**Kick-off: twin steam press for jacket shoulders**

Jacket factories still finish shoulders with a hand iron, which is slow and leaves left and right unequal. We will offer them a press with two stations, one for each shoulder, worked by one person. Plan for 40 machines a year at a middle price. The factories' own fitters will look after it with ordinary tools and stock parts.

**Work**
- One operator dresses both forms from one standing place, with the shoulder between 1.0 and 1.4 m above the floor and 100 mm clear for the cloth. A jacket weighs up to 2 kg.
- The crown and the steep side next to it need at least 1.5 kN; the opposite side needs at least 250 N.
- Machine movements may take 5 s of each shoulder's cycle.
- Each station must last one million cycles.
- Loose shoulder pads are steamed by hand between jackets, within reach. That steam must stop when the operator lets go.

**Room and services**
- At most 2.8 m wide, 1.3 m deep, 2.1 m high and 450 kg. Floors are up to 15 mm out of level.
- Steam at 6 bar through G3/8, one connection a station. Compressed air at 6 bar. Vacuum main with 60 mm hose.
- 230 V, 100 W.
- The room is hot, damp and full of lint.

**Safety**
- The operator's hands stay on the cloth, so starting must leave them free.
- Until the gap is too small for a finger, nothing may close with more than 150 N, and touching a hand must reverse it.
- Other closing gaps follow ISO 13854.
- Nothing may sink when the air fails.

Processes and suppliers are open.

**Design reasoning**

**Where the operator stands**

One person has to dress two forms from one spot, so I start there. With the stations in line, the forms would be about 1.05 m apart but both would face straight ahead, and she would dress each from the side. I turn each station 47° instead. The front ends of both forms then point at one spot, 0.73 m from each form's centre. Room doesn't forbid this: a 940 x 630 mm base has a diagonal of 1,132 mm, inside the 1.3 m depth at any angle. The controls and the pad steamer go into the gap between the bases.

**Two steep sides, two heads**

The form is an arch with nearly upright sides. Toward the front, the inner side is only about 5° off plumb. A head coming straight down would wipe along it: taking up 3 mm of cloth needs about 35 mm of sliding. Tilted 40° from upright, the head needs about 4 mm. A vertical slide of the same length would also stand about 2.1 m high, with nothing left under the limit.

A tilted head can't press the other side, so each form gets two. The inner head covers the crown and the inner side, and a smaller outer head takes the opposite side. Their paths cross over the crown, so they must press in turn. A magnet-operated air valve on each cylinder releases the other head only when its own is home. This costs time, but no software fault can make them collide.

For the outer head I weigh a second slide against a swinging arm. A level slide would stick out about 0.4 m past the base and push the machine beyond 1.3 m deep. An arm hung from the top rail needs one shaft and two bushes, and meets the cloth almost level. I take the arm.

**Force at the cloth**

Air is on site and copes with heat, damp and stalling against cloth. Electric screws would need shielding and force control.

- Inner slide: a 63 mm bore gives 3,117 mm² x 0.6 MPa = 1,870 N, about 1,680 N after friction. A 50 mm bore would give 1,178 N, too little. Travel is 190 of the 200 mm stroke.
- Outer swing: a 50 mm bore with a 16 mm rod pulls 1,057 N. Its effective lever grows from 154 mm open to 178 mm closed, so torque rises from 163 to 188 N m. The cloth is 580 mm below the pivot and gets about 325 N, or 290 N after friction. A 40 mm bore would give under 200 N. The arm turns 27° and uses 79 of 100 mm stroke.

The slide runs on two 20 mm hard-chromed rods in PTFE-lined bushes 220 mm apart. They run dry, since steam would wash grease out. If the cloth pushes sideways with 300 N, about 0.43 m ahead of the lower bush, each rod sees some 80 MPa. At full travel the rods still reach 2 mm past the upper bushes.

The swing arm is 20 mm S355 plate. At the hub, 181 N m on a 29 mm deep section gives 65 MPa. The lever is pinched onto a 22 mm square, which carries 85 MPa of shear.

**What the frame must hold**

The press force closes within each station. Its level part is 1,870 x sin 40° = 1,200 N, acting up to 770 mm above the post's foot: 0.93 kN m. A 90 x 5 mm square post sees 21 MPa. The foot plate is weaker. The bolts pull 5.6 kN at 38 mm from the tube, which gives 47 MPa in 15 mm plate; 8 mm would see 166 MPa at a weld. Two 50 x 12 mm bearers under the deck take the bolts and are weaker still: alone over its 195 mm span, one sees 164 N m, or 171 MPa at a tapped hole.

The frame is 50 x 4 mm S235 tube, sawn and welded in a jig. If the two front uprights take the sway alone, each end sees 355 N m, or 36 MPa. The deck covers only the front half; full decks would add 40 kg and leave almost no slack in the mass. The slides, console, box and tray are clamped round the uprights, which need no holes for them. The legs slide 20 mm in slotted posts for levelling.

**Hot forms that hold no pressure**

The pressing faces are drilled for steam, so their chambers can't hold 6 bar. I separate the two jobs. A closed 8 x 1 mm stainless tube carries the heating steam in a grooved aluminium plate under the lid, and solenoid valves feed loose steam to the faces. The fixed form is heated the same way, and vacuum through the post dries the cloth. Return orifices of 1 mm stop steam taking a short cut and leaving a head full of water.

At 40 machines a year, each handed shape is needed 40 times. That suits sand casting in A356 with machined joints; a die wouldn't pay, and milling hollow shapes from solid wastes most of the block. Lids and closing plates are laser-cut 20 mm 6061, thick enough for blind threads. Sheet parts are laser cut and, where needed, folded; bars and tubes are sawn. The drive housing is my one special extrusion: 80 pieces of 0.4 m are only 32 m a year, so one order will last for years.

Heat is kept off the drives and the post by long studs on the slide and by 8 mm laminate under the form and the outer head's stem.

**Hands near the heads**

A 6 mm wire ring goes ahead of each head on four sprung stays and yields 30 mm. Touching it opens switches, dumps the closing air and sends the head back. The head approaches on low pressure, 0.15 bar for the slide and 1 bar for the swing, while a pedal is held. Full pressure comes only when the ring is 10 mm from the bare form. Pilot check valves trap the opening air, which holds an open head if the supply fails. The slide's carrier plate stops 26 mm short of its housing, where ISO 13854 asks 25 mm for a finger, but three stud nuts on the plate leave only 17.5 mm.

**Hoses, assembly and service**

Steam hoses are PTFE with slack loops at the top. Two ties gather those of the outer head, and they swing with it. Swing cylinders, valves, bushes and switches are stock parts; the slide's cylinder, with both ports at its rear, is a special order.

The welded frame comes first, then legs, shelf with steam and air units, deck, post and form. Each slide is built on the bench, set on a welded ledge and clamped. The arm and its cylinder follow, then the tray, box and console. The rear stays open for the fitter. Form shells and plates are reamed together and must be replaced in pairs.

**Check against the brief**

- Standing place: not shown. Each form's centre is 0.73 m away, and a short operator reaches under 0.7 m. From 0.25 m further forward it is 0.58 m, but dressing both from there has to be tried. Height: met, crown at 1.155 to 1.235 m. Clear space: met, about 120 mm under the inner guard.
- A 2 kg jacket: met; its 20 N is nothing beside the press force.
- Force: met at the inner head, 1,680 N for 1,500 N; not shown at the outer, about 290 N for 250 N. The guard's four springs take up to 28 N of each, which leaves about 260 N on the outer head's face: a thin margin, to be measured. A longer lever or larger bore must widen it.
- Movement: 2 x 0.95 s plus 2 x 1.08 s is 4.1 s at the planned speeds; to be tested, as the slide may come in slower on 0.15 bar and go back slower on 0.8 bar.
- One million cycles: not shown. The bearers decide it, and must be thicker unless a sum with the deck and end welds brings their 171 MPa well down. The post's foot weld is to be tested, as the tube's corners raise the 47 MPa.
- Size: met, 2.49 x 1.16 x 1.88 m. Mass: about 400 kg, met by estimate.
- Levelling: met, 20 mm.
- Services: met. Each station has its G3/8 steam inlet and 60 mm vacuum pipe, and both cylinders are sized at 6 bar. The 24 V loads add up to 80 W, about 90 W from the mains.
- Pad steaming: met with a small step forward, as the tray's front edge is 0.70 m from her spot. The lever valve closes itself.
- Hands free: met, by pedals. Reversing at a touch: missed behind the inner head's lip, where the ring leads by too little; elsewhere to be tested. Closing force: met by sums, about 65 N outer and 130 N inner, where 47 N from 0.15 bar and 83 N from some 11 kg add up before friction; 0.3 bar would make it 177 N. Both are to be measured. Full pressure: missed. It comes with 7 mm between the ring and a 3 mm jacket, where ISO 13857 still expects a fingertip; the near switches must act closer in.
- Finger gap: missed at the slide. The stud nuts leave 17.5 mm, the rod coupling runs into its bore, and the carrier plate comes within about 5 mm of the upright; this place needs a cover. The opening air, set to 0.8 bar, shuts it with 224 - 83 = 141 N; 1.2 bar would make it 253 N. Met at the swing cylinder's nose: the cylinder's rear pin sits 341 mm from the arm's pivot, so the rod's lock nut stops 27 mm away; at 336 mm it would stop at 23 mm. Missed under that cylinder: it rocks down 4.5° as the head opens, and the gap over its bracket's inner edge shrinks from about 20 to 16 mm, with far more than 150 N behind it. Loss of air: met for an open head, by the check valves. Missed in mid-stroke: the trapped air has little pressure, and under 83 N on 2,803 mm² it gives way by over a fifth, so the head sinks; leakage is to be tested.
- Heat, damp and lint: to be tested.
- Stock parts: partly met. Swing cylinders, valves, bushes and switches are; the slide's cylinders aren't, and pads, covers and guards come from us. Ordinary tools: met by hexagon screws, nuts and clips; of the parts that wear, only the bushes need a press.
- Price: not costed.

The guards are my main worry. At a friction of about 0.33 they could lock on the form's slope, so a worn PTFE coat must be renewed. The outer ring uses about 28 of its 30 mm. Behind the inner head's lip, the ring leads the casting by only some 6 mm, which the slide crosses in 0.03 s, before any valve can turn it back. All three need trials with a test finger.

**Next**

Changes 1 to 3, and those named above to the bearers, near switches and outer drive, aren't in the model that follows, and all of them hold up its release.

1. Fit each cylinder rod with a spring clamp that air holds open. Both drives need room for it: at the tight end of the stroke, only 13 mm of rod is free at the slide and 27 mm at the swing.
2. Slow the slide as it closes, within the 0.9 s still free, then measure how far it runs on after a touch, and bend the ring behind the lip until it leads by more than that. The ring must still clear the cloth until full pressure comes.
3. Cover the slide's closing gaps. The cover has to follow 190 mm of travel, find room beside the housing when the head is open, and clear the upright and the hoses. The gap under the swing cylinder needs a cover too, which can be fixed to the bracket.
4. Ask the buyer whether pads, covers and guards may come from us, and the slide's cylinders to order.

design.py (build123d, millimetres) builds the pieces and their assembly, and ends with product, the parts list, where each made piece names the folder of its shop programs. Its other words: bodies: what moves as one, the first standing still; joins: how the copies of a body hold; joints: a tree, each at 0 in the pose drawn; stops: copies that meet at the end of a range; loops: pins that close a linkage; followers: pushed along until they touch; springs: their two ends; cables: drawn only; order: each copy with the way it comes from, and how far; show: about six seconds of the product at work; carries: the load of its use; yearly: how many are made in a year; spec: the ratings, loads, sizes and flows of such a product; drives: what moves each axis; tools: tool points with their payload; tolerances: datums, sizes and fits that matter, by piece. Part 1 of 5:

FILE: design.py
"""Twin pneumatic steam press for jacket shoulders: two mirrored stations in a V round one set of controls.

Station sizes are those of the left one: x along the base toward the middle of the machine, y from its front edge to the rear, z up.
"""
import functools
import math
from contextlib import contextmanager

from build123d import *


UP, DOWN, FRONT, REAR, INWARD, OUTWARD = (0, 0, 1), (0, 0, -1), (0, -1, 0), (0, 1, 0), (1, 0, 0), (-1, 0, 0)
G14, G38 = 13.16, 16.66  # pipe threads G1/4 and G3/8, ISO 228
THREADS = {4: (0.7, 3.3), 5: (0.8, 4.2), 6: (1, 5), 8: (1.25, 6.8), 10: (1.5, 8.5), G14: (1.337, 11.8)}  # pitch, tap drill
ROD_THREAD, REST_THREAD, STAY_THREAD = 22, 30, 18  # lengths of the threads on the handle, the rest rod and the guard stays
CLEAR = {3: 3.4, 4: 4.5, 5: 5.5, 6: 6.6, 8: 9, 10: 11}
RIVET_NUT, STANDOFF_HOLE = {4: 6, 5: 7, 6: 9, 8: 11}, 4.2  # holes for rivet nuts and M3 clinch standoffs

# Stations and frame
STATION_ANGLE, STATION_GAP = 47, 240
BASE_L, BASE_D, SKIRT_Z, DECK_Z, TOP_Z = 940, 630, 110, 450, 1650
TUBE, TUBE_WALL = 50, 4
UPRIGHT_X, UPRIGHT_Y, REAR_Y = (BASE_L - TUBE) / 2, 245, BASE_D - TUBE / 2
DECK_T, DECK_D, BEARER_T = 8, 295, 12
RAIL_TOP = DECK_Z - DECK_T
RAIL_SCREW_X, SIDE_SCREW_Y = (-380, 0, 380), (-245, 245)
LIGHT_TUBE, LIGHT_WALL, STRUT_X = 25, 2, 180
LEG, LEG_TOP, LEG_SCREW_Z, FOOT, FOOT_T = 40, 270, (190, 245), 85, 6
LEG_SLIDE, ANCHOR_AT = 20, (29, 29)  # each leg slides in slots to level its station, and each foot takes an M10 floor anchor
PANEL_T, PANEL_REVEAL = 1.5, 6
SHELF_X, SHELF_W, SHELF_T = -190, 408, 3
SHELF_Z = SKIRT_Z + TUBE + SHELF_T
CONDUIT_D, CONDUIT_HOLE, CONDUIT_Z = 12, 25, 330
RISER_D, RISER_WALL, RISER_Z, RISERS = 18, 3, (360, 1700), ((-406, 512), (-384, 555))
STAY_T, STAY_Z = 8, (580, 1495)
CLAMP_PITCH, CLAMP_SIZE, CLAMP_T, SADDLE_T, BRIDGE_T = (59, 48), (80, 70), 12, 10, 10  # four M8 astride a frame tube
BAR, BAR_WALL = 30, 3
HOSE_D, DRAIN_D, HOSE_PITCH, HOSE_CLAMP_X = 12, 8, 16, (-90, 150)  # clamps on the rear top rail

# Post, buck and garment rest
POST, POST_X, POST_Y = 90, 66, 185
POST_FOOT, POST_BOLTS, POST_PLATE_T = (205, 120), (166, 80), 8
POST_WALL, POST_FOOT_T = 5, 15  # the inner head bends the post over its foot at every stroke
VACUUM_BORE, VACUUM_BOLTS, VACUUM_DROP, VACUUM_PIPE = 50, 82, 175, (60, 2, 380)
DUCT_D, DUCT_PLAY = 56, 0.4  # the stainless liner of the post
FLANGE_SIZE, FLANGE_AT = (119, 121), (-8.5, -9.5)
FLANGE_SCREWS = ((-57, -25), (-57, 25), (-20, -59), (22, -59))
SUCTION_SIZE, SUCTION_X = (42, 60), 13
BUCK_Z, BUCK_Y, BUCK_SKIRT, BUCK_END_DRAFT, BUCK_EDGE_R = 1055, (-105, 95), 25.5, 3, 5
BUCK_FRONT = ((-106, -60), (-94, -15), (-76, 27), (-50, 66), (-16, 93), (17, 100), (44, 84), (56, 48), (60, 0), (63, -60))  # (x, z) over the padding
BUCK_REAR = ((-100, -60), (-98, 10), (-93, 75), (-73, 132), (-38, 168), (4, 180), (44, 160), (72, 105), (86, 25), (92, -60))
BUCK_BELLY = 0.025
TOP_PAD_T, COVER_T, FELT_T, BUCK_WALL = 2, 1, 6, 10
PADDING = TOP_PAD_T + COVER_T + FELT_T
TOP_PAD_Y = (-88, 76)
WELT, WELT_AT = (90, 4), ((-5, 42), (-14, -3))  # the seams across the cover's end, at (x, z)
HEM_INSET, DRAW_CORD_D = (12, 20), 3  # how far the hem reaches in at the flanks and at the ends
DOWEL, DOWEL_OUT = (5, 20), 8
REST_Z, REST_ANGLE, REST_REACH, REST_ROOT_Y = 910, 38, 195, 15
REST_ROD_D, REST_ROD_Z, REST_SIZE = 10, (790, 1152), (120, 65, 20)

# Heads and the heating set of all six forms
# land, toe: depth and slopes of the flats beside the face; deep: the side that reaches down the buck's flank; knees: y of the bends in the guard's other side
# flare: how much wider the rear is on the outward side, so that the face follows the rising crown and laps the outer head's
# tuck: how far the guard is drawn in toward the lip beyond the crown, so that it meets a finger first
INNER_HEAD = dict(size=(150, 210), flare=52, land=(-121, -0.02, 0.21), toe=(-120, 0, 0.42), deep=1, knees=(-15,), tuck=4, shield=((-36, -42), (36, -52)), heater=(0, 10, -90), drain=(54, -83))
OUTER_HEAD = dict(size=(190, 96), flare=0, land=(-82, 0.2, 0.04), toe=(-49, 0, 0.38), deep=-1, knees=(), tuck=0, shield=((-42, -40), (44, -26)), heater=(0, 0, 0), drain=(-76, 0))
TOE_X, CLOTH = 50, 3  # where the toe's flat takes over; the pressed jacket that the faces leave room for
HEAD_WALL, HEAD_FLOOR, HEAD_R, DRAFT = 11, 8, 6, 1.2
LID_T, INSULATOR_T = 20, 8  # thick enough for blind threads
GASKET_T = 0.5  # soft aluminium, which leads the heat of the lid into the casting
LID_TOP = GASKET_T + LID_T
STEAM_HOLE, VACUUM_HOLE = 2, 4
HEAT_PLATE, HEAT_SCREW_X = (90, 60, 18), (-36, 36)
LOOP_D, LOOP_WALL, LOOP_PITCH, LOOP_PORT_X, LOOP_R, STEAM_PORT_X = 8, 1, 44, -63, 14, -53
BAFFLE_T, BAFFLE_TONGUE = 1, (66, 24)
UNION_H, UNION_SEAT = 34, 12
SHIELD_T = 1.5
GUARD_D, GUARD_OFF, GUARD_R, GUARD_SEAM = 6, 7, 10, 0.4
GUARD_GAP, GUARD_TRAVEL = 10, 30  # from the wire to the bare buck where the near switch is made; how far the wire yields
LUG_T, LUG_R, LUG_SIDE = 6, 7, 10  # side: from the switch to the stay
STAY_GUIDE, STAY_GUIDE_Z, STAY_GUIDE_SCREW_X = (24, 20, 10), -72, (-7, 7)  # on the end walls, beside the deep side
GUARD_SPRING = dict(wire=0.6, outer=7.8, active_coils=16, free_length=54, fitted_length=46)  # 1.5 N fitted, 7 N at the stop

# Inner slide; heights run along its axis from the head's joint face
SLIDE_AT, SLIDE_ANGLE, SLIDE_TRAVEL = (302, 160.5, 1351), 40, 190
SLIDE_NEAR = 160  # the near switch is made from here on
CARRIER_Z, CARRIER_T, CARRIER_OUTLINE = 102, 10, ((-68, -54), (68, -54), (68, 44), (24, 101), (-68, 101))
STUDS, STUD_L = ((-52, -38), (52, -38), (-52, 85), (52, 34)), 110
STUD_SEAT, ROD_SEAT = 10, 4
HOUSING, HOUSING_Z, HOUSING_L, HOUSING_WALL = (140, 100), 138, 400, 3.5  # its mouth stays a finger's 25 off the carrier, ISO 13854
HOUSING_CORNER, ROOM_CORNER, FLUTE_PITCH, FLUTES, CAP_T = 8, 17, 13, 9, 4
BLOCK, BLOCK_CORNER, BLOCK_SCREWS = (132, 92, 73), 18, (28, 48)  # the solid end, which the cylinder stands on
BLOCK_L, CHANNEL_W, CHANNEL_RELIEF, COUNTERBORE = 250, 76, 22, (15, 9)  # its cheeks run up beside the cylinder
GUIDE_D, GUIDE_X, GUIDE_L, GUIDE_BUSH = 20, 52, 472, (23, 30)  # bushes ISO 3547
ROD_COVER, ROD_COVER_BORE, ROD_COVER_FLANGE = (25, 49), (21, 47), (28, 2)
RAM, RAM_BOLTS, RAM_SPIGOT, RAM_L, RAM_WH, RAM_ROD = 75, 56.5, 45, 321, 37, 20  # ISO 15552, bore 63, stroke 200
RAM_Z = HOUSING_Z + BLOCK[2]
RAM_PORT_X, RAM_PORT_Z, RAM_SLOT_X = 17, RAM_L - 17, 14
MOUNT_CLAMP_Z, MOUNT_OUTLINE = 1456, ((-25, -39), (44, -39), (44, 74), (-80, 74), (-80, 7))
LEDGE = (8, 30)

# Outer swing
PIVOT_X, PIVOT_Z, SWING = 50, 1680, 27
SWING_NEAR, SWING_ON_CLOTH = 24.1, 26.7  # the near switch is made; the face lies on the jacket
OUTER_AT, OUTER_TILT = (-262, 120, 1256), 12
ARM_W, ARM_T, ARM_HUB, ARM_FOOT_Z, ARM_FOOT = 22, 20, 30, 80, (-24, 70)
SHAFT_D, SHAFT_COLLAR, SHAFT_SPIGOT, ARM_BOSS, SQUARE = 30, (38, 6), (20, 16), 40, 22
PIVOT_Y, PIVOT_BOSS, PIVOT_STEP, PIVOT_BUSH, BUSH_FLANGE = (197, 289), (46, 54), 26, (34, 24), (42, 2)  # bushes ISO 3547
BRACKET_W, BRACKET_T = 78, 14
LEVER_L, LEVER_LEAN, LEVER_T, LEVER_W, LEVER_Y = 180, 4, 12, 24, 297.5
LEVER_HUB, LEVER_NECK, PINCH_LUG, PINCH_Y, SLIT = (46, 20), 45, (26, 38), -27, 2  # the split hub: diameter and length
LEVER_RUNOUT_R = 8  # where the shank leaves the hub
FORK_X, FORK_CLAMP_X, FORK_W, FORK_Y, FORK_H = -291, -266, 28, (204, 312), 44  # x leaves a finger's 25 between the closed cylinder's nose and the rod's lock nut
PIN_D, PIN_GRIP, EYE_T = 12, 24, 12
BARREL_BORE, BARREL_D, BARREL, NOSE_L, SWING_ROD, CLEVIS_L = 50, 53, (26, 226), 10, 16, 48  # round cylinder, stroke 100
STEM_D, STEM_FLANGE, STEM_BOLTS, STEM_H, STEM_STEP = 44, (72, 8), 41, 65, 33

# Services
VALVE_TRAY_W, VALVE_TRAY_Y = 70, (204, 625)
MANIFOLD, GALLERY_Z, GALLERY_L = (40, 110, 56), (12, 36), 95  # galleries: condensate, steam
TOP_PORT_Y, CROSS_PORT_Y, MANIFOLD_SCREWS = (22, 78), (75, 50), ((-14, 32), (14, 32))
TOP_UNIT_Y, BASE_MANIFOLD, AIR_UNIT, JUNCTION = 365, (-140, 420), (-320, 330), (-130, 150)
SWITCH_PLATE_T, STOP_AT, STOP_BOX, GAUGE_X, GAUGE_Z = 3, (-384, 1082), (70, 86, 52), -396, (1169, 1217)
PEDAL, HOOD, HOOD_T, HOOD_FLOOR_T = (72, 100, 32), (190, 170, 96), 3, 4
PEDAL_SCREW_Y = (-30, 30)

# Controls and pad steamer, between the stations
CASE_T, CASE_GAP = 2, 0.5
FOAM_T, FOAM_GAP, FOAM_W = 5, 3.5, 10  # the seal of the box cover
PANEL_ARM_Z, PANEL_ARM_L, CONSOLE, CONSOLE_AT, CONSOLE_SCREW_X = 1069, 328, (266, 184, 60), 195, (-90, 40)
DISPLAY, DISPLAY_AT = (110, 58), (24, 29)  # seen from behind
BOX_ARM_Z, BOX_ARM_L, BOX_YAW, BOX, BOX_AT, BOX_LIP = 630, 345, 8, (236, 326, 135), 245, 22
DIN_L, DIN_Y, DIN_SCREW_X = 200, (102, 0), (-80, 80)  # EN 60715 rail, 35 x 7.5
MAIN_SWITCH_AT, MAIN_SWITCH, MAIN_SWITCH_RIM = (5, 80), 44, (68, 6)
RESET_AT, RESET_D = (-20, 95), 22  # in the left wall of the box
BOARD, BOARD_HOLES, BOARD_ROW, BOARD_AT, SPACER_H = (96, 62, 1.6), (88, 54), 24, ((-56, -92), (56, -92)), 6
PIN_PITCH, SUPPLY_PIN_X, INPUT_PIN_X, CHANNELS = 5.08, -24, 20, 5  # the board's terminals, from pin 1
OUTPUT_PIN_X = -3 * PIN_PITCH
TRAY_ARM_Z, TRAY_ARM_L, TRAY_AT = 845, 290, (-41, 40)
TRAY_W, TRAY_D, TRAY_H, TRAY_T, TRAY_LIP = (432, 342), 280, 130, 2, 14
TRAY_OUTLET, OUTLET_L, SEAL_SHEET, SEAL_T = (-92, 265), 90, 2.5, 2  # the seal under the chest as cut, and squeezed by a fifth
CHEST, CHEST_Y, CHEST_FLOOR_T, CHEST_PITCH = (320, 220, 34), 135, 6, 25
CHEST_INLET, CHEST_DRAIN, CHEST_SCREW_X = (7, 70), (-110, 190), (-135, 15)
TAP_DROP, TAP_REACH, HANDLE_D, HANDLE_L, HANDLE_LEAN, TAP_TURN = 20, 84, 10, 150, 27, 90
SPINDLE_D, TAP_PAD, TAP_SCREW_X, TAP_BRACKET, TAP_STUD_X = 16, 16, 16, (76, 30, 20), 29  # pad: from the valve's neck to its bracket


def at(origin, z_dir=UP, x_dir=None):
    """A place: the origin, and where a piece's z and x point."""
    z = Vector(z_dir).normalized()
    return Location(Plane(origin, x_dir or (INWARD if abs(z.X) < 1e-6 else REAR), z))


def spot(place, *point):
    return (place * Pos(*point)).position


def aim(place, way=UP):
    return spot(place, *way) - place.position


def corners(w, h, x=0, y=0):
    return [(x + i * w / 2, y + j * h / 2) for j in (-1, 1) for i in (-1, 1)]


def slope(degrees):
    return math.tan(math.radians(degrees))


STATIONS = {hand: Pos(-hand * STATION_GAP / 2, 0, 0) * Rot(0, 0, hand * STATION_ANGLE) * Pos(-hand * BASE_L / 2, 0, 0) for hand in (1, -1)}
BUCK = Pos(POST_X, POST_Y, BUCK_Z)
BUCK_HEATER = Pos(-41, 0, 0) * Rot(0, 0, -90) * Rot(180, 0, 0)
SLIDE = Pos(*SLIDE_AT) * Rot(0, SLIDE_ANGLE, 0)
OUTER = Pos(*OUTER_AT) * Rot(0, -OUTER_TILT, 0)
PIVOT = Pos(PIVOT_X, 0, PIVOT_Z)
ARM = at((PIVOT_X, OUTER_AT[1] + ARM_T / 2, PIVOT_Z), FRONT)
LEVER = at((PIVOT_X, LEVER_Y - LEVER_T / 2, PIVOT_Z), REAR, OUTWARD) * Rot(0, 0, LEVER_LEAN)
LEVER_PIN, FORK_PIN = spot(LEVER, 0, LEVER_L, LEVER_T / 2), Vector(FORK_X, LEVER_Y, PIVOT_Z)
PIN_SPAN = (LEVER_PIN - FORK_PIN).length
SWUNG, SWUNG_ON_CLOTH, SWUNG_NEAR = (PIVOT * Rot(0, -angle, 0) * PIVOT.inverse() for angle in (SWING, SWING_ON_CLOTH, SWING_NEAR))
SWING_PULL, NEAR_PULL = (PIN_SPAN - (spot(swung, *LEVER_PIN) - FORK_PIN).length for swung in (SWUNG, SWUNG_NEAR))
SHAFT_STEPS = (PIVOT_Y[0] - BUSH_FLANGE[1] - ARM.position.Y, LEVER_Y - LEVER_T / 2 - ARM.position.Y)  # ends of collar and journal
MOUNT = at((UPRIGHT_X, UPRIGHT_Y - TUBE / 2, MOUNT_CLAMP_Z), FRONT)
ARM_ROOT = spot(STATIONS[1], BASE_L / 2 + SADDLE_T, UPRIGHT_Y, 0)
# The buck as each head has it before it: closed on a jacket, and where its near switch is made
INNER_HEAD["buck"], INNER_HEAD["near"] = ((SLIDE * Pos(0, 0, -travel)).inverse() * BUCK for travel in (SLIDE_TRAVEL - CLOTH, SLIDE_NEAR))
OUTER_HEAD["buck"], OUTER_HEAD["near"] = ((swung * OUTER).inverse() * BUCK for swung in (SWUNG_ON_CLOTH, SWUNG_NEAR))


# ---------------------------------------------------------------- Shared features

def hole(where, d, depth, along=DOWN, **more):
    return dict(at=tuple(where), along=tuple(along), d=d, depth=depth, **more)


def bored(where, d, wall, along=DOWN, **more):
    """A drilled hole through a wall."""
    return hole(where, d, wall + 1, along, **more)


def reamed(where, d, wall, along=DOWN):
    return hole(where, d - 0.3, wall + 3, along, ream=d, countersink=d + 1)


def tapped(where, size, length, along=DOWN):
    """A tapped hole that takes a screw over that length."""
    pitch, core = THREADS[size]
    return hole(where, core, length + 4 * pitch, along, tap=size, pitch=pitch, tap_depth=length + 2 * pitch)


def nut_seat(where, size, along):
    """The hole for a flush rivet nut in a frame tube."""
    return bored(where, RIVET_NUT[size], TUBE_WALL, along, countersink=RIVET_NUT[size] + 1)


def drill(holes):
    """Cuts drilled, tapped, reamed and countersunk holes into the part in hand."""
    cutters = []
    for h in holes:
        core, wide = h["d"] / 2, h.get("tap", h.get("ream", h["d"])) / 2
        sink, step = h.get("countersink", 2 * wide) / 2, h.get("tap_depth", h["depth"])
        outline = [(0, 0), (sink, 0), (wide, sink - wide), (wide, step), (core, step), (core, h["depth"]), (0, h["depth"] + core / slope(59))]
        face = Face(Wire.make_polygon([(r, 0, z) for r, z in dict.fromkeys(outline)]))
        cutters.append(Solid.revolve(face, 360, Axis.Z).moved(Location(Plane(h["at"], z_dir=h["along"]))))
    if cutters:
        add(cutters, mode=Mode.SUBTRACT)


def turned(*outline, mode=Mode.ADD):
    """Revolves an outline of (diameter, z) about z."""
    revolve(Face(Wire.make_polygon([(d / 2, 0, z) for d, z in outline])), Axis.Z, mode=mode)


def post(d, z0, z1, place=Location(), mode=Mode.ADD):
    with Locations(place * Pos(0, 0, (z0 + z1) / 2)):
        Cylinder(d / 2, abs(z1 - z0), mode=mode)


def slab(w, h, z0, z1, x=0, y=0, r=0, mode=Mode.ADD):
    with BuildSketch(Plane((x, y, z0))) as plan:
        RectangleRounded(w, h, r) if r else Rectangle(w, h)
    extrude(plan.sketch, z1 - z0, mode=mode)


def hexagon(flats, z0, z1, place=Location(), mode=Mode.ADD):
    with BuildSketch(Plane(place * Pos(0, 0, z0))) as plan:
        RegularPolygon(flats / 2, 6, major_radius=False)
    extrude(plan.sketch, z1 - z0, mode=mode)


def pierce(d, points):
    with Locations(*points):
        Circle(d / 2, mode=Mode.SUBTRACT)


def length_of(size, wall, start, end, mitres=(0, 0), holes=(), thick=None, slots=()):
    """A length of square tube along z, or of solid bar if it has no wall; a mitre tips its end toward x. Slots for a leg's screws lie in the wall toward x."""
    return dict(size=size, thick=thick or size, wall=wall, r=1.5 * wall, ends=(start, end), mitres=mitres, holes=list(holes), slots=slots)


def sawn(cut):
    size, wall, (start, end) = cut["size"], cut["wall"], cut["ends"]
    with BuildPart() as tube:
        with BuildSketch(Plane.XY.offset(start - size)):
            if wall:
                RectangleRounded(size, size, cut["r"])
                RectangleRounded(size - 2 * wall, size - 2 * wall, cut["r"] - wall, mode=Mode.SUBTRACT)
            else:
                Rectangle(cut["thick"], size)
        extrude(amount=end - start + 2 * size)
        for z, mitre, keep in zip(cut["ends"], cut["mitres"], (Keep.TOP, Keep.BOTTOM)):
            split(bisect_by=Plane((0, 0, z), z_dir=(-slope(mitre), 0, 1)), keep=keep)
        drill(cut["holes"])
        for z in cut["slots"]:
            with BuildSketch(Plane((size / 2, 0, z), UP, INWARD)):
                SlotCenterToCenter(LEG_SLIDE, CLEAR[8])
            extrude(amount=-wall, mode=Mode.SUBTRACT)
    return tube.part


def pan_of(w, h, height, t, sides=(0, 1, 2, 3), windows=(), holes=()):
    """A sheet with flanges folded up at an inner radius of t; floor is its flat part, windows are (x, y, w, h, r)."""
    a, b, c, d = corners(w - 4 * t, h - 4 * t)
    return dict(floor=[a, b, d, c], height=height, t=t, sides=sides, ear=t - 0.3, relief=t, windows=list(windows), holes=list(holes))


def pan_sides(pan):
    """Each folded edge: its middle, with x outward and y along it, its length and its height."""
    for k in pan["sides"]:
        a, b = Vector(pan["floor"][k]), Vector(pan["floor"][(k + 1) % 4])
        yield at((a + b) / 2, UP, (b - a).cross(Vector(UP))), (b - a).length, pan.get("lips", {}).get(k, pan["height"])


def pan_floor(pan):
    with BuildSketch() as floor:
        Polygon(*pan["floor"], align=None)
        for x, y, w, h, r in pan["windows"]:
            with Locations((x, y)):
                Circle(r, mode=Mode.SUBTRACT) if w == h == 2 * r else RectangleRounded(w, h, r, mode=Mode.SUBTRACT)
    return floor.sketch


def folded(pan):
    t, floor = pan["t"], pan_floor(pan)
    with BuildPart() as sheet:
        extrude(floor, t)
        for edge, length, height in pan_sides(pan):
            across = Plane(edge * Rot(90, 0, 0))
            with BuildSketch(across):
                with Locations((0, 2 * t)):
                    Circle(2 * t)
                    Circle(t, mode=Mode.SUBTRACT)
                Rectangle(2 * t, 2 * t, align=Align.MIN, mode=Mode.INTERSECT)
                with Locations((t, 2 * t)):
                    Rectangle(t, pan["relief"], align=Align.MIN)
            extrude(amount=length / 2, both=True)
            with BuildSketch(across):
                with Locations((t, 2 * t + pan["relief"])):
                    Rectangle(t, height - 2 * t - pan["relief"], align=Align.MIN)
            extrude(amount=length / 2 + pan["ear"], both=True)
        drill(pan["holes"])
    return sheet.part


def other_hand(piece):
    with BuildPart() as twin:
        add(piece)
        mirror(about=Plane.YZ, mode=Mode.REPLACE)
    return twin.part


# ---------------------------------------------------------------- Frame

HALF = TUBE / 2
RAIL_HALF, SIDE_HALF = BASE_L / 2 - TUBE, BASE_D / 2 - TUBE
CONDUIT_X = UPRIGHT_X - 2


def vent(z, size=TUBE, wall=TUBE_WALL):
    """Lets the air out of a tube that is welded shut"""
    return bored((size / 2, 0, z), 5, wall, OUTWARD)


CORNER_POST = length_of(TUBE, TUBE_WALL, SKIRT_Z, RAIL_TOP, slots=LEG_SCREW_Z)
REAR_UPRIGHT = length_of(TUBE, TUBE_WALL, SKIRT_Z, TOP_Z - HALF, (0, -45), [bored((HALF, 0, CONDUIT_Z), CONDUIT_HOLE, TUBE_WALL, OUTWARD)], slots=LEG_SCREW_Z)
FRONT_UPRIGHT = length_of(TUBE, TUBE_WALL, RAIL_TOP, TOP_Z - HALF, (0, -45))
TOP_RAIL = length_of(TUBE, TUBE_WALL, -UPRIGHT_X, UPRIGHT_X, (45, -45), [vent(200)])
REAR_TOP_RAIL = length_of(TUBE, TUBE_WALL, -UPRIGHT_X, UPRIGHT_X, (45, -45),
                          [nut_seat((HALF, 0, x), 6, OUTWARD) for x in (FORK_CLAMP_X, PIVOT_X)] + [nut_seat((-HALF, 0, x), 6, INWARD) for x in HOSE_CLAMP_X]
                          + [bored((-HALF, 0, s * CONDUIT_X), CONDUIT_HOLE, TUBE_WALL, INWARD) for s in (-1, 1)])
CROSS_RAIL = length_of(TUBE, TUBE_WALL, UPRIGHT_Y + HALF, REAR_Y - HALF, holes=[vent(425)])
BASE_RAIL = length_of(TUBE, TUBE_WALL, -RAIL_HALF, RAIL_HALF, holes=[nut_seat((-HALF, 0, x), 6, INWARD) for x in RAIL_SCREW_X])
FRONT_RAIL = length_of(TUBE, TUBE_WALL, -RAIL_HALF, RAIL_HALF, holes=BASE_RAIL["holes"] + [nut_seat((0, -HALF, x), 5, REAR) for x in RAIL_SCREW_X[::2]])
SIDE_RAIL = length_of(TUBE, TUBE_WALL, -SIDE_HALF, SIDE_HALF, holes=[nut_seat((HALF, 0, y), 5, OUTWARD) for y in SIDE_SCREW_Y])
BEARER = length_of(TUBE, 0, TUBE, DECK_D - TUBE, thick=BEARER_T, holes=[tapped((BEARER_T / 2, 0, POST_Y + s * POST_BOLTS[1] / 2), 10, BEARER_T, OUTWARD) for s in (-1, 1)])
GUARD_RAIL = length_of(LIGHT_TUBE, LIGHT_WALL, -RAIL_HALF, RAIL_HALF, holes=[vent(z, LIGHT_TUBE, LIGHT_WALL) for z in (0, STRUT_X)])
STRUT = length_of(LIGHT_TUBE, LIGHT_WALL, SKIRT_Z + TUBE, DECK_Z - LIGHT_TUBE)
LEG_TUBE = length_of(LEG, TUBE_WALL, FOOT_T, LEG_TOP, holes=[nut_seat((LEG / 2, 0, z), 8, OUTWARD) for z in LEG_SCREW_Z])
POST_TOP = BUCK_Z - LID_TOP - INSULATOR_T - POST_PLATE_T
POST_TUBE = length_of(POST, POST_WALL, DECK_Z + POST_FOOT_T, POST_TOP, holes=[bored((0, POST / 2, DECK_Z + 40), 5, POST_WALL, FRONT)])  # vent
REST_ARM = length_of(BAR, BAR_WALL, 0, REST_REACH + 14, (-REST_ANGLE, 0),
                     [bored((0, BAR / 2, REST_REACH), REST_ROD_D + 0.2, BAR, FRONT), bored((BAR / 2, 0, REST_REACH), 8, BAR_WALL, OUTWARD)])


def make_corner_post():
    return sawn(CORNER_POST)


def make_rear_upright():
    return sawn(REAR_UPRIGHT)


def make_front_upright():
    return sawn(FRONT_UPRIGHT)


def make_top_rail():
    return sawn(TOP_RAIL)


def make_rear_top_rail():
    return sawn(REAR_TOP_RAIL)


def make_cross_rail():
    return sawn(CROSS_RAIL)


def make_base_rail():
    return sawn(BASE_RAIL)


def make_front_rail():
    return sawn(FRONT_RAIL)


def make_side_rail():
    return sawn(SIDE_RAIL)


def make_bearer():
    return sawn(BEARER)


def make_guard_rail():
    return sawn(GUARD_RAIL)


def make_strut():
    return sawn(STRUT)


def make_leg():
    return sawn(LEG_TUBE)


def make_post():
    return sawn(POST_TUBE)


def make_rest_arm():
    return sawn(REST_ARM)


def make_foot_plate():
    with BuildPart() as foot:
        with BuildSketch():
            RectangleRounded(FOOT, FOOT, 3)
            pierce(CLEAR[10], [ANCHOR_AT])
        extrude(amount=FOOT_T)
    return foot.part


def make_mount_ledge():
    """Welded to the inner upright: the slide's mount is set down on it, at its height, before it is clamped."""
    with BuildPart() as ledge:
        slab(LEDGE[0], LEDGE[0], -LEDGE[1] / 2, LEDGE[1] / 2)
    return ledge.part


POST_SCREWS = corners(*POST_BOLTS, POST_X, POST_Y)
VACUUM_SCREWS = corners(VACUUM_BOLTS, VACUUM_BOLTS)
DECK_SCREWS = [(x, y) for x in RAIL_SCREW_X for y in (HALF, DECK_D - HALF)]
DECK_HOLES = [bored((x, y, DECK_T), CLEAR[6], DECK_T, countersink=13.44) for x, y in DECK_SCREWS]
DECK_HOLES += [tapped((POST_X + x, POST_Y + y, DECK_T), 6, DECK_T) for x, y in VACUUM_SCREWS]


@functools.cache
def make_deck_left():
    with BuildPart() as deck:
        with BuildSketch() as plan:
            Rectangle(BASE_L, DECK_D, align=(Align.CENTER, Align.MIN))
            with Locations([(s * UPRIGHT_X, UPRIGHT_Y + HALF) for s in (-1, 1)]):
                Rectangle(TUBE + 10, 2 * TUBE + 10, mode=Mode.SUBTRACT)
            fillet(plan.vertices(), 4)
            pierce(VACUUM_BORE, [(POST_X, POST_Y)])
            pierce(CLEAR[10], POST_SCREWS)
        extrude(amount=DECK_T)
        drill(DECK_HOLES)
    return deck.part


def make_deck_right():
    return other_hand(make_deck_left())


PANEL_H, PANEL_Z = RAIL_TOP - SKIRT_Z - PANEL_REVEAL, (RAIL_TOP + SKIRT_Z) / 2
FRONT_PANEL_SCREWS = corners(2 * RAIL_SCREW_X[-1], RAIL_TOP - SKIRT_Z - TUBE)
SIDE_PANEL_SCREWS = corners(2 * SIDE_SCREW_Y[-1], RAIL_TOP - SKIRT_Z - TUBE)


def skirt_panel(length, screws):
    with BuildPart() as panel:
        with BuildSketch():
            with Locations((0, PANEL_REVEAL / 2)):
                RectangleRounded(length - 2 * PANEL_REVEAL, PANEL_H, 2)
            pierce(CLEAR[6], screws)
        extrude(amount=PANEL_T)
    return panel.part


def make_front_panel():
    return skirt_panel(BASE_L, FRONT_PANEL_SCREWS)


def make_side_panel():
    return skirt_panel(BASE_D, SIDE_PANEL_SCREWS)


SHELF_SCREWS = [(x, y) for x in RAIL_SCREW_X[:2] for y in (HALF, REAR_Y)]
SHELF_UNIT_SCREWS = [(x + u, y + v) for x, y in (BASE_MANIFOLD, AIR_UNIT, JUNCTION) for u, v in MANIFOLD_SCREWS]


def make_shelf():
    with BuildPart() as shelf:
        with BuildSketch():
            with Locations((SHELF_X, BASE_D / 2)):
                RectangleRounded(SHELF_W, BASE_D - 20, 5)
            pierce(CLEAR[6], SHELF_SCREWS + SHELF_UNIT_SCREWS)
        extrude(amount=SHELF_T)
    return shelf.part


POST_FOOT_HOLES = [bored((x, y, POST_FOOT_T), CLEAR[10], POST_FOOT_T) for x, y in corners(*POST_BOLTS)]


def make_post_foot():
    with BuildPart() as foot:
        with BuildSketch():
            RectangleRounded(*POST_FOOT, 6)
            pierce(DUCT_D + DUCT_PLAY, [(0, 0)])
        extrude(amount=POST_FOOT_T)
        drill(POST_FOOT_HOLES)
    return foot.part


def pipe(d, wall, length):
    with BuildPart() as piece:
        post(d, 0, length)
        post(d - 2 * wall, 0, length, mode=Mode.SUBTRACT)
    return piece.part


def make_riser():
    return pipe(RISER_D, RISER_WALL, RISER_Z[1] - RISER_Z[0])


def make_post_liner():
    """Keeps the wet exhaust off the post; it ends inside foot and flange."""
    return pipe(DUCT_D, (DUCT_D - VACUUM_BORE) / 2, POST_TOP - DECK_Z)


def make_vacuum_pipe():
    """Takes the 60 mm hose of the works' vacuum main."""
    return pipe(*VACUUM_PIPE)


def make_riser_stay():
    (x0, y0), (x1, y1) = RISERS
    root = REAR_Y - HALF
    with BuildPart() as stay:
        with BuildSketch() as plan:
            Polygon((-UPRIGHT_X + 18, root), (-UPRIGHT_X - 12, root), (x0 - 14, y0 - 22), (x0 + 12, y0 - 22), (x1 + 27, y1 + 17), (-UPRIGHT_X + 18, y1 + 17), align=None)
            fillet(plan.vertices().sort_by(Axis.Y)[:4], 5)
            pierce(RISER_D + 0.4, RISERS)
        extrude(amount=STAY_T, dir=UP)
    return stay.part


STOP_SCREWS = [(STOP_AT[0], STOP_AT[1] + s * 30) for s in (-1, 1)]
REGULATOR_SCREWS, REGULATOR_PORTS = ((-12, 15), (12, 15)), ((-12, -15), (12, -15))


def make_switch_plate():
    """Welded behind the outer upright; carries the stop button and both regulators."""
    left, bottom, step, top = -UPRIGHT_X, STOP_AT[1] - 42, STOP_AT[1] + 42, GAUGE_Z[1] + 28
    with BuildPart() as plate:
        with BuildSketch() as plan:
            Polygon((left, bottom), (STOP_AT[0] + 32, bottom), (STOP_AT[0] + 32, step), (GAUGE_X + 22, step), (GAUGE_X + 22, top), (left, top), align=None)
            fillet(plan.vertices(), 4)
            pierce(CLEAR[4], STOP_SCREWS + [(GAUGE_X + x, z + y) for z in GAUGE_Z for x, y in REGULATOR_SCREWS])
            pierce(11, [(GAUGE_X + x, z + y) for z in GAUGE_Z for x, y in REGULATOR_PORTS])
            pierce(21, [(GAUGE_X, z) for z in GAUGE_Z])
        extrude(amount=SWITCH_PLATE_T)
    return plate.part


REST_HOLES = [tapped((0, 0, REST_SIZE[2] / 2), REST_ROD_D, 18, REAR)]


def make_garment_rest():
    """Half a hanger for the shoulder that is not on the buck."""
    reach, height, thickness = REST_SIZE
    with BuildPart() as rest:
        with BuildSketch() as side:
            with BuildLine():
                Polyline((-reach, 0), (14, 0), (14, height), (-25, height))
                RadiusArc((-25, height), (-reach, 0), -102)
            make_face()
            fillet([v for v in side.vertices() if abs(v.X + 25) > 1], 6)
        extrude(amount=thickness, dir=UP)
        drill(REST_HOLES)
    return rest.part


def rod(d, length):
    with BuildPart() as piece:
        post(d, 0, length)
        chamfer(piece.edges().filter_by(GeomType.CIRCLE), 0.5)
    return piece.part


def make_rest_rod():
    return rod(REST_ROD_D, REST_ROD_Z[1] - REST_ROD_Z[0])


CLAMP_SCREWS = corners(*CLAMP_PITCH)
RAIL_CLAMP_SCREWS = corners(*CLAMP_PITCH[::-1], 0, UPRIGHT_Y)
SADDLE_HOLES = [tapped((x, y, SADDLE_T), 8, SADDLE_T) for x, y in CLAMP_SCREWS]


def make_clamp_plate():
    with BuildPart() as plate:
        with BuildSketch():
            RectangleRounded(*CLAMP_SIZE, 4)
            pierce(CLEAR[8], CLAMP_SCREWS)
        extrude(amount=CLAMP_T)
    return plate.part


def make_saddle_plate():
    with BuildPart() as plate:
        slab(*CLAMP_SIZE, 0, SADDLE_T, r=4)
        drill(SADDLE_HOLES)
    return plate.part


def make_valve_bridge():
    """The lower half of a top-rail clamp; it runs on to the rear rail and carries a manifold or the valve terminal."""
    with BuildPart() as bridge:
        with BuildSketch():
            with Locations((0, sum(VALVE_TRAY_Y) / 2)):
                RectangleRounded(VALVE_TRAY_W, VALVE_TRAY_Y[1] - VALVE_TRAY_Y[0], 4)
            pierce(CLEAR[8], RAIL_CLAMP_SCREWS)
            pierce(7.1, [(x, TOP_UNIT_Y + y) for x, y in MANIFOLD_SCREWS])
            with Locations((0, REAR_Y)):  # lets the clamp slide 15 each way along its rail
                SlotCenterToCenter(30, 7.1, mode=Mode.SUBTRACT)
        extrude(amount=BRIDGE_T)
    return bridge.part


MANIFOLD_PORTS = {  # all G1/4
    "return end": at((0, MANIFOLD[1], GALLERY_Z[0]), REAR), "steam end": at((0, MANIFOLD[1], GALLERY_Z[1]), REAR),
    "return outer": at((-MANIFOLD[0] / 2, CROSS_PORT_Y[0], GALLERY_Z[0]), OUTWARD), "return inner": at((MANIFOLD[0] / 2, CROSS_PORT_Y[0], GALLERY_Z[0]), INWARD),
    "steam outer": at((-MANIFOLD[0] / 2, CROSS_PORT_Y[1], GALLERY_Z[1]), OUTWARD), "steam inner": at((MANIFOLD[0] / 2, CROSS_PORT_Y[1], GALLERY_Z[1]), INWARD),
    "top front": at((0, TOP_PORT_Y[0], MANIFOLD[2])), "top rear": at((0, TOP_PORT_Y[1], MANIFOLD[2]))}
MANIFOLD_HOLES = [dict(tapped(port.position, G14, 9, aim(port, DOWN)), depth=GALLERY_L if "end" in name else 20) for name, port in MANIFOLD_PORTS.items()]
MANIFOLD_HOLES += [tapped((x, y, 0), 6, 13, UP) for x, y in MANIFOLD_SCREWS]


def make_steam_manifold():
    with BuildPart() as block:
        slab(MANIFOLD[0], MANIFOLD[1], 0, MANIFOLD[2], y=MANIFOLD[1] / 2)
        for port in MANIFOLD_HOLES:
            drill([port])
    return block.part


# ---------------------------------------------------------------- Buck

@functools.cache
def buck_arch(y):
    """The padded buck's outline across y."""
    f = (y - BUCK_Y[0]) / (BUCK_Y[1] - BUCK_Y[0])
    belly = 1 + 4 * BUCK_BELLY * f * (1 - f)
    points = [Vector((a + (c - a) * f) * belly, y, b + (d - b) * f) for (a, b), (c, d) in zip(BUCK_FRONT, BUCK_REAR)]
    return Edge.make_spline(points, parameters=list(range(len(points))))


def buck_point(t, y, inset):
    """The point that lies inset under the padding at t of the way over the arch, and the outward normal there."""
    p = buck_arch(y) @ t
    normal = (buck_arch(y) % t).cross(buck_arch(y + 1) @ t - p).normalized()
    flat = Vector(normal.X, 0, normal.Z)
    return p - flat * (inset / flat.length ** 2), normal


@functools.cache
def buck_saddle(inset):
    """The shoulder shape, running on past both ends of the buck."""
    sections = []
    for y in (-140, -75, -10, 55, 120):
        points = [buck_point(k / 30, y, inset)[0] for k in range(31)]
        sections.append(Wire([Edge.make_spline(points, parameters=list(range(31))), Edge.make_line(points[-1], points[0])]))
    return Solid.make_loft(sections)


@functools.cache
def buck_body(inset, bottom):
    """The shoulder shape with its drafted, rounded ends."""
    saddle, lean = buck_saddle(inset), slope(BUCK_END_DRAFT)
    with BuildPart() as body:
        add(saddle)
        split(bisect_by=Plane((0, BUCK_Y[0] + inset, 0), z_dir=(0, 1, -lean)))
        split(bisect_by=Plane((0, BUCK_Y[1] - inset, 0), z_dir=(0, -1, -lean)))
        fillet(body.edges().sort_by(SortBy.LENGTH)[-2:], max(BUCK_EDGE_R + PADDING - inset, 4))
        split(bisect_by=Plane.XY.offset(bottom))
    return body.part


def buck_layer(inset, thickness, bottom):
    outside, inside = buck_body(inset, bottom), buck_body(inset + thickness, bottom - 5)
    with BuildPart() as layer:
        add(outside)
        add(inside, mode=Mode.SUBTRACT)
    return layer.part


def buck_edge(y, inset, side, z=0):
    """(x, y) where the flank on that side (-1 outer, 1 inner) passes the height z."""
    low, high = (1 + side) / 2, 0.5
    for _ in range(14):
        middle = (low + high) / 2
        low, high = (middle, high) if buck_point(middle, y, inset)[0].Z < z else (low, middle)
    return round(buck_point(low, y, inset)[0].X, 1), y


def buck_plan(inset, end_inset=None, z=0, r=BUCK_EDGE_R + 1):
    """The outline that lies inset under the padding at the height z, in lines and arcs."""
    rows = (BUCK_Y[0] + (end_inset or inset), 0, BUCK_Y[1] - (end_inset or inset))
    outer, inner = ([buck_edge(y, inset, side, z) for y in rows] for side in (-1, 1))
    with BuildSketch() as plan:
        with BuildLine():
            ThreePointArc(*outer)
            ThreePointArc(*inner)
            Line(outer[0], inner[0])
            Line(outer[2], inner[2])
        make_face()
        fillet(plan.vertices(), r)
    return plan.sketch


RIM_MIDDLE = PADDING + BUCK_WALL / 2 + 0.3
BUCK_SCREWS = [buck_edge(y, RIM_MIDDLE, 1, 4) for y in (-82, 68)] + [buck_edge(66, RIM_MIDDLE, -1, 4), (12, BUCK_Y[1] - RIM_MIDDLE)] + [(x, BUCK_Y[0] + RIM_MIDDLE) for x in (-62, -10)]
BUCK_DOWELS = [(-36, BUCK_Y[0] + RIM_MIDDLE), (40, BUCK_Y[1] - RIM_MIDDLE)]  # they take the 1200 N that the inner head pushes across the joint


def buck_holes():
    suction = [buck_point(0.26 + 0.06 * k, y, PADDING) for y in range(-60, 61, 20) for k in range(9)]
    dowels = [reamed((x, y, 0), DOWEL[0], DOWEL_OUT, UP) for x, y in BUCK_DOWELS]
    return [tapped((x, y, 0), 5, 10, UP) for x, y in BUCK_SCREWS] + dowels + [hole(p + n, VACUUM_HOLE, BUCK_WALL + 3, -n) for p, n in suction]


@functools.cache
def make_buck_shell_left():
    casting = buck_layer(PADDING, BUCK_WALL, 0)
    with BuildPart() as shell:
        add(casting)
        drill(buck_holes())
    return shell.part


def make_buck_shell_right():
    return other_hand(make_buck_shell_left())


@functools.cache
def make_buck_felt_left():
    return buck_layer(PADDING - FELT_T, FELT_T, -BUCK_SKIRT)


def make_buck_felt_right():
    return other_hand(make_buck_felt_left())


@functools.cache
def make_buck_cover_left():
    return buck_layer(TOP_PAD_T, COVER_T, -BUCK_SKIRT)


def make_buck_cover_right():
    return other_hand(make_buck_cover_left())


@functools.cache
def make_top_pad_left():
    """The wearing layer under the heads, sewn over the cover."""
    outside, inside = buck_saddle(0), buck_saddle(TOP_PAD_T)
    with BuildPart() as pad:
        add(outside)
        slab(300, TOP_PAD_Y[1] - TOP_PAD_Y[0], -BUCK_SKIRT, 250, y=sum(TOP_PAD_Y) / 2, mode=Mode.INTERSECT)
        add(inside, mode=Mode.SUBTRACT)
    return pad.part


def make_top_pad_right():
    return other_hand(make_top_pad_left())


def make_cover_hem():
    """Sewn to the cover's edge; the draw cord gathers it under the buck plate, where it bears on the screw heads."""
    outside, inside = buck_plan(TOP_PAD_T, 0.5, -BUCK_SKIRT, BUCK_EDGE_R + PADDING - TOP_PAD_T), buck_plan(*HEM_INSET)
    with BuildPart() as hem:
        with BuildSketch():
            add(outside)
            add(inside, mode=Mode.SUBTRACT)
        extrude(amount=COVER_T, dir=UP)
    return hem.part


def make_draw_cord():
    path = buck_plan(*(inset - DRAW_CORD_D / 2 for inset in HEM_INSET), r=BUCK_EDGE_R + 3).wire()
    with BuildPart() as cord:
        with BuildSketch(Plane(path @ 0, z_dir=path % 0)):
            Circle(DRAW_CORD_D / 2)
        sweep(path=path)
    return cord.part


def make_cover_welt():
    with BuildPart() as welt:
        slab(*WELT, 0, COVER_T, r=1)
    return welt.part


def make_buck_gasket():
    outside, inside = buck_plan(PADDING + 0.5), buck_plan(PADDING + BUCK_WALL + 1.5)
    with BuildPart() as gasket:
        with BuildSketch():
            add(outside)
            add(inside, mode=Mode.SUBTRACT)
            pierce(CLEAR[5], BUCK_SCREWS + BUCK_DOWELS)
        extrude(amount=GASKET_T, dir=UP)
    return gasket.part


LOOP_PORTS = [(LOOP_PORT_X, -LOOP_PITCH / 2), (LOOP_PORT_X, LOOP_PITCH / 2)]
HEAD_PORTS = LOOP_PORTS + [(STEAM_PORT_X, 0)]


def heater_holes(place, ports):
    """What a lid needs for its heating set; place lies on its inner face. Only the pipe threads go through."""
    return [tapped(spot(place, x, y, LID_T), G14, LID_T, aim(place, DOWN)) for x, y in ports] + [tapped(spot(place, x, 0, 0), 5, 7, aim(place)) for x in HEAT_SCREW_X]


BUCK_PLATE_HOLES = heater_holes(Pos(0, 0, LID_T) * BUCK_HEATER, LOOP_PORTS) + [tapped((x, y, 0), 8, 9, UP) for x, y in FLANGE_SCREWS]
BUCK_PLATE_HOLES += [bored((x, y, LID_T), CLEAR[5], LID_T) for x, y in BUCK_SCREWS] + [reamed((x, y, LID_T), DOWEL[0], LID_T) for x, y in BUCK_DOWELS]


@functools.cache
def make_buck_plate_left():
    outline = buck_plan(PADDING + 0.5)
    with BuildPart() as plate:
        with BuildSketch():
            add(outline)
            with Locations((SUCTION_X, 0)):
                RectangleRounded(*SUCTION_SIZE, 10, mode=Mode.SUBTRACT)
        extrude(amount=LID_T, dir=UP)
        drill(BUCK_PLATE_HOLES)
    return plate.part


def make_buck_plate_right():
    return other_hand(make_buck_plate_left())


def make_post_flange():
    with BuildPart() as flange:
        with BuildSketch():
            with Locations(FLANGE_AT):
                RectangleRounded(*FLANGE_SIZE, 8)
            pierce(DUCT_D + DUCT_PLAY, [(0, 0)])
            pierce(CLEAR[8], FLANGE_SCREWS)
        extrude(amount=POST_PLATE_T)
    return flange.part


def make_buck_insulator():
    with BuildPart() as insulator:
        with BuildSketch():
            with Locations(FLANGE_AT):
                RectangleRounded(*FLANGE_SIZE, 8)
            with Locations((SUCTION_X, 0)):
                RectangleRounded(*SUCTION_SIZE, 10, mode=Mode.SUBTRACT)
            pierce(CLEAR[8], FLANGE_SCREWS)
        extrude(amount=INSULATOR_T)
    return insulator.part


# ---------------------------------------------------------------- Heating set

LOOP_Z = GASKET_T - HEAT_PLATE[2] + LOOP_D / 2
LOOP_TURN_X = HEAT_PLATE[0] / 2 + 2
LOOP_TOP = LID_TOP + UNION_SEAT


def make_heating_tube():
    half = LOOP_PITCH / 2
    with BuildPart() as tube:
        with BuildLine() as path:
            for y in (-half, half):
                FilletPolyline((LOOP_PORT_X, y, LOOP_TOP), (LOOP_PORT_X, y, LOOP_Z), (LOOP_TURN_X, y, LOOP_Z), radius=LOOP_R)
            ThreePointArc((LOOP_TURN_X, -half, LOOP_Z), (LOOP_TURN_X + half, 0, LOOP_Z), (LOOP_TURN_X, half, LOOP_Z))
        with BuildSketch(Plane((LOOP_PORT_X, -half, LOOP_TOP))):
            Circle(LOOP_D / 2)
            Circle(LOOP_D / 2 - LOOP_WALL, mode=Mode.SUBTRACT)
        sweep(path=path.wire())
    return tube.part


HEAT_PLATE_HOLES = [bored((x, 0, HEAT_PLATE[2]), CLEAR[5], HEAT_PLATE[2]) for x in HEAT_SCREW_X]


def make_heating_plate():
    length, width, height = HEAT_PLATE
    with BuildPart() as plate:
        slab(length, width, 0, height)
        for _, y in LOOP_PORTS:
            slab(length, LOOP_D, height - LOOP_D, height, y=y, mode=Mode.SUBTRACT)
        drill(HEAT_PLATE_HOLES)
    return plate.part


def make_baffle():
    """Holds the tube in its grooves; in a head its tongue breaks the jet of face steam."""
    with BuildPart() as baffle:
        with BuildSketch():
            RectangleRounded(HEAT_PLATE[0], LOOP_PITCH + LOOP_D, 6)
            RectangleRounded(*BAFFLE_TONGUE, 4, align=(Align.MAX, Align.CENTER))
            pierce(CLEAR[5], [(x, 0) for x in HEAT_SCREW_X])
        extrude(amount=BAFFLE_T)
    return baffle.part


# ---------------------------------------------------------------- Heads

def flat_plane(flat, lift=0):
    depth, across, along = flat
    return Plane((0, 0, depth + lift), (1, 0, across), (-across, -along, 1))


def flat_height(flat, x, y):
    depth, across, along = flat
    return depth + across * x + along * y


def flare_at(head, y):
    """How far the outward side stands out at y, beyond its front corner."""
    return head["flare"] * (y / head["size"][1] + 0.5)


def head_plan(head, inset=0, r=HEAD_R):
    """The outline that lies inset inside the joint face's edge."""
    a, b, (x, y), c = corners(*head["size"])
    with BuildSketch() as plan:
        Polygon(a, b, c, (x - head["flare"], y), align=None)
        if inset:
            offset(amount=-inset, kind=Kind.INTERSECTION)
        fillet(plan.vertices(), r)
    return plan.sketch


def trim_toe(head, lift=0):
    """The outer head comes in almost level: its face ends short of the buck's crown, and the toe runs on as a lead-in that rides over the cloth.
    The inner head's face reaches over the crown, and its toe keeps that lip blunt."""
    with BuildSketch(flat_plane(head["toe"], lift)) as toe:
        with Locations((-head["deep"] * TOE_X, 0)):
            Rectangle(100, 300, align=(Align.MAX if head["deep"] > 0 else Align.MIN, Align.CENTER))
    extrude(toe.sketch, -100, mode=Mode.SUBTRACT)


def over_toe(head, x):
    return -head["deep"] * x > TOE_X


def head_shapes(head, stock=0):
    """Outside and steam chamber of a tub whose floor is the counterpart of the dressed buck; its joint face is z = 0."""
    grow = stock * slope(DRAFT)
    rim, room = head_plan(head, -grow, HEAD_R + grow), head_plan(head, HEAD_WALL - grow, HEAD_R + 2 + grow)
    face, floor = (buck_saddle(-CLOTH - wall).moved(head["buck"]) for wall in (0, HEAD_FLOOR))
    with BuildPart() as chamber:
        with BuildSketch(Plane.XY.offset(stock)):
            add(room)
        extrude(amount=-170, taper=DRAFT)
        split(bisect_by=flat_plane(head["land"], HEAD_WALL))
        add(floor, mode=Mode.SUBTRACT)
        trim_toe(head, HEAD_FLOOR + 1)
    with BuildPart() as outside:
        with BuildSketch(Plane.XY.offset(stock)):
            add(rim)
        extrude(amount=-170, taper=DRAFT)
        split(bisect_by=flat_plane(head["land"]))
        add(face, mode=Mode.SUBTRACT)
        trim_toe(head)
    return outside.part, chamber.part


@functools.cache
def buck_row(y, over):
    return [buck_point(k / 60, y, -over)[0] for k in range(61)]


def arch_height(buck, over, x, y):
    """The z at x and y of the face that lies so far over a buck in that place."""
    arch = [spot(buck, *p) for p in buck_row(round(y - buck.position.Y), over)]
    return max((a.Z + (b.Z - a.Z) * (x - a.X) / (b.X - a.X) for a, b in zip(arch, arch[1:]) if a.X <= x < b.X), default=-math.inf)

def rim_depth(head, x, y):
    """The z of the head's underside at x and y."""
    flats = [head["land"], head["toe"]] if over_toe(head, x) else [head["land"]]
    return round(max(arch_height(head["buck"], CLOTH, x, y), *(flat_height(flat, x, y) for flat in flats)))


def lid_screws(head):
    """The last four also hold the guard's lugs."""
    w, d = (v - HEAD_WALL for v in head["size"])
    sides = ([(-w / 2, 0), (w / 2, 0)] if d > w else []) + corners(w, d - 2 * HEAD_R)
    return [(0, -d / 2), (-head["flare"] / 2, d / 2)] + [(x - round(flare_at(head, y)) * (x < 0), y) for x, y in sides]


def shield_place(head):
    return Pos(0, -head["size"][1] / 2, 0) * Rot(90 + DRAFT, 0, 0)


def long_stay_x(head):
    return head["deep"] * ((head["size"][0] - HEAD_WALL) / 2 - LUG_SIDE)


def stay_guide_seats(head):
    """On the front and the rear wall of the casting, with z outward."""
    return [Rot(0, 0, turn) * shield_place(head) * Pos(s * long_stay_x(head), STAY_GUIDE_Z, 0) for turn, s in ((0, 1), (180, -1))]


def head_holes(head):
    w, d = head["size"]
    holes = [tapped((x, y, 0), 5, 10) for x, y in lid_screws(head)]
    holes += [tapped(spot(shield_place(head), x, z, 0), 4, 5, aim(shield_place(head), DOWN)) for x, z in head["shield"]]
    holes += [tapped(spot(seat, x, 0, 0), 4, 5, aim(seat, DOWN)) for seat in stay_guide_seats(head) for x in STAY_GUIDE_SCREW_X]
    for y in range(-96, 80, 16):  # steam holes
        for k in range(3, 24):
            p, normal = buck_point(k / 26, y, 0)
            p, normal = spot(head["buck"], *p), aim(head["buck"], normal)
            out = p + normal * (HEAD_FLOOR + 3)
            over_sump = flat_plane(head["land"], HEAD_WALL + 10).to_local_coords(out).Z > 0
            on_face = not over_toe(head, p.X) or p.Z > flat_height(head["toe"], p.X, p.Y)
            if max(out.X, -out.X - flare_at(head, out.Y)) < w / 2 - HEAD_WALL - 5 and abs(out.Y) < d / 2 - HEAD_WALL - 5 and over_sump and on_face:
                holes.append(hole(p - normal, STEAM_HOLE, HEAD_FLOOR + 2, normal))
    return holes


def head_shell(head):
    outside, chamber = head_shapes(head)
    with BuildPart() as shell:
        add(outside)
        add(chamber, mode=Mode.SUBTRACT)
        drill(head_holes(head))
    return shell.part


@functools.cache
def make_inner_head_left():
    return head_shell(INNER_HEAD)


def make_inner_head_right():
    return other_hand(make_inner_head_left())


@functools.cache
def make_outer_head_left():
    return head_shell(OUTER_HEAD)


def make_outer_head_right():
    return other_hand(make_outer_head_left())


def head_gasket(head):
    rim, room = head_plan(head), head_plan(head, HEAD_WALL, HEAD_R + 2)
    with BuildPart() as gasket:
        with BuildSketch():
            add(rim)
            add(room, mode=Mode.SUBTRACT)
            pierce(CLEAR[5], lid_screws(head))
        extrude(amount=GASKET_T)
    return gasket.part


def make_inner_gasket():
    return head_gasket(INNER_HEAD)


def make_outer_gasket():
    return head_gasket(OUTER_HEAD)


def heater_place(head):
    x, y, turn = head["heater"]
    return Pos(x, y, 0) * Rot(0, 0, turn)


def lid_holes(head, mounts, size):
    rim = [bored((x, y, LID_T), CLEAR[5], LID_T) for x, y in lid_screws(head)]
    drain = [tapped((*head["drain"], LID_T), G14, LID_T)]
    return rim + drain + heater_holes(heater_place(head), HEAD_PORTS) + [tapped((x, y, LID_T), size, STUD_SEAT) for x, y in mounts]


STEM_SCREWS = corners(STEM_BOLTS, STEM_BOLTS)
INNER_LID_HOLES, OUTER_LID_HOLES = lid_holes(INNER_HEAD, STUDS, 10), lid_holes(OUTER_HEAD, STEM_SCREWS, 6)


@functools.cache
def make_inner_lid_left():
    outline = head_plan(INNER_HEAD)
    with BuildPart() as lid:
        extrude(outline, LID_T, UP)
        drill(INNER_LID_HOLES)
    return lid.part


def make_inner_lid_right():
    return other_hand(make_inner_lid_left())


def make_outer_lid():
    with BuildPart() as lid:
        slab(*OUTER_HEAD["size"], 0, LID_T, r=HEAD_R)
        drill(OUTER_LID_HOLES)
    return lid.part


def dip_length(head):
    """The drain's tube reaches from its union to 3 over the sump in the chamber's low corner"""
    return round(LOOP_TOP - flat_height(head["land"], *head["drain"]) - HEAD_WALL - 3)


def make_inner_dip_tube():
    return pipe(LOOP_D, LOOP_WALL, dip_length(INNER_HEAD))


def make_outer_dip_tube():
    return pipe(LOOP_D, LOOP_WALL, dip_length(OUTER_HEAD))


def head_shield(head):
    """The stainless plate on the operator's end of a head."""
    half, front = head["size"][0] / 2 - 3, -head["size"][1] / 2
    rim = [(half * k / 4, rim_depth(head, half * k / 4, front) + 2) for k in range(-4, 5)]
    with BuildPart() as shield:
        with BuildSketch():
            with BuildLine():
                FilletPolyline(*rim, radius=12)
                FilletPolyline(rim[-1], (half, LID_T / 2), (-half, LID_T / 2), rim[0], radius=3)
            make_face()
            pierce(CLEAR[4], [*head["shield"], *((long_stay_x(head) + x, STAY_GUIDE_Z) for x in STAY_GUIDE_SCREW_X)])
        extrude(amount=SHIELD_T, dir=UP)
    return shield.part


def make_inner_shield():
    return head_shield(INNER_HEAD)


def make_outer_shield():
    return head_shield(OUTER_HEAD)


# The hand guard is a wire ring that goes ahead of the face. Its four sprung stays slide in lugs on the lid, and the long ones also in guides
# 95 further down, so that it can't cock. When it is pushed, two opposite stays lift off their switches. A white PTFE coat lets it slide on the cloth.
GUARD_TOP = LID_TOP + LUG_T + 15
LUG_PITCH = HEAD_WALL / 2 + HEAD_R + GUARD_OFF + GUARD_D
SPRING_Z = LID_TOP - GUARD_SPRING["fitted_length"]
STAYS = {"long": (1, -1), "short": (-1, -1), "rear long": (1, 1), "rear short": (-1, 1)}  # 1 on the deep side; 1 at the rear
SWITCHED_STAYS = ("long", "rear short")


def guard_point(head, x, y, under_land=False):
    """The wire keeps its gap to the buck, and hangs no further under the land than it can yield."""
    low = flat_height(head["land"], x, y) - GUARD_TRAVEL - GUARD_D / 2 / flat_plane(head["land"]).z_dir.Z
    return Vector(x, y, low if under_land else round(max(low, arch_height(head["near"], GUARD_GAP + GUARD_D / 2, x, y))))


def guard_run(head, end):
    """The corners of the wire across the front (-1) or the rear (1), from the deep side over the buck's arch."""
    (w, d), deep = head["size"], head["deep"]
    y = end * (d / 2 + GUARD_OFF)
    width = w + round(max(flare_at(head, y), 0))
    across = [round(w / 2 - f * width) for f in (0.4, 0.6, 0.8)] + [w / 2 - width - GUARD_OFF + head["tuck"]]
    return [guard_point(head, deep * (w - HEAD_WALL) / 2, y, under_land=True)] + [guard_point(head, deep * x, y) for x in across]
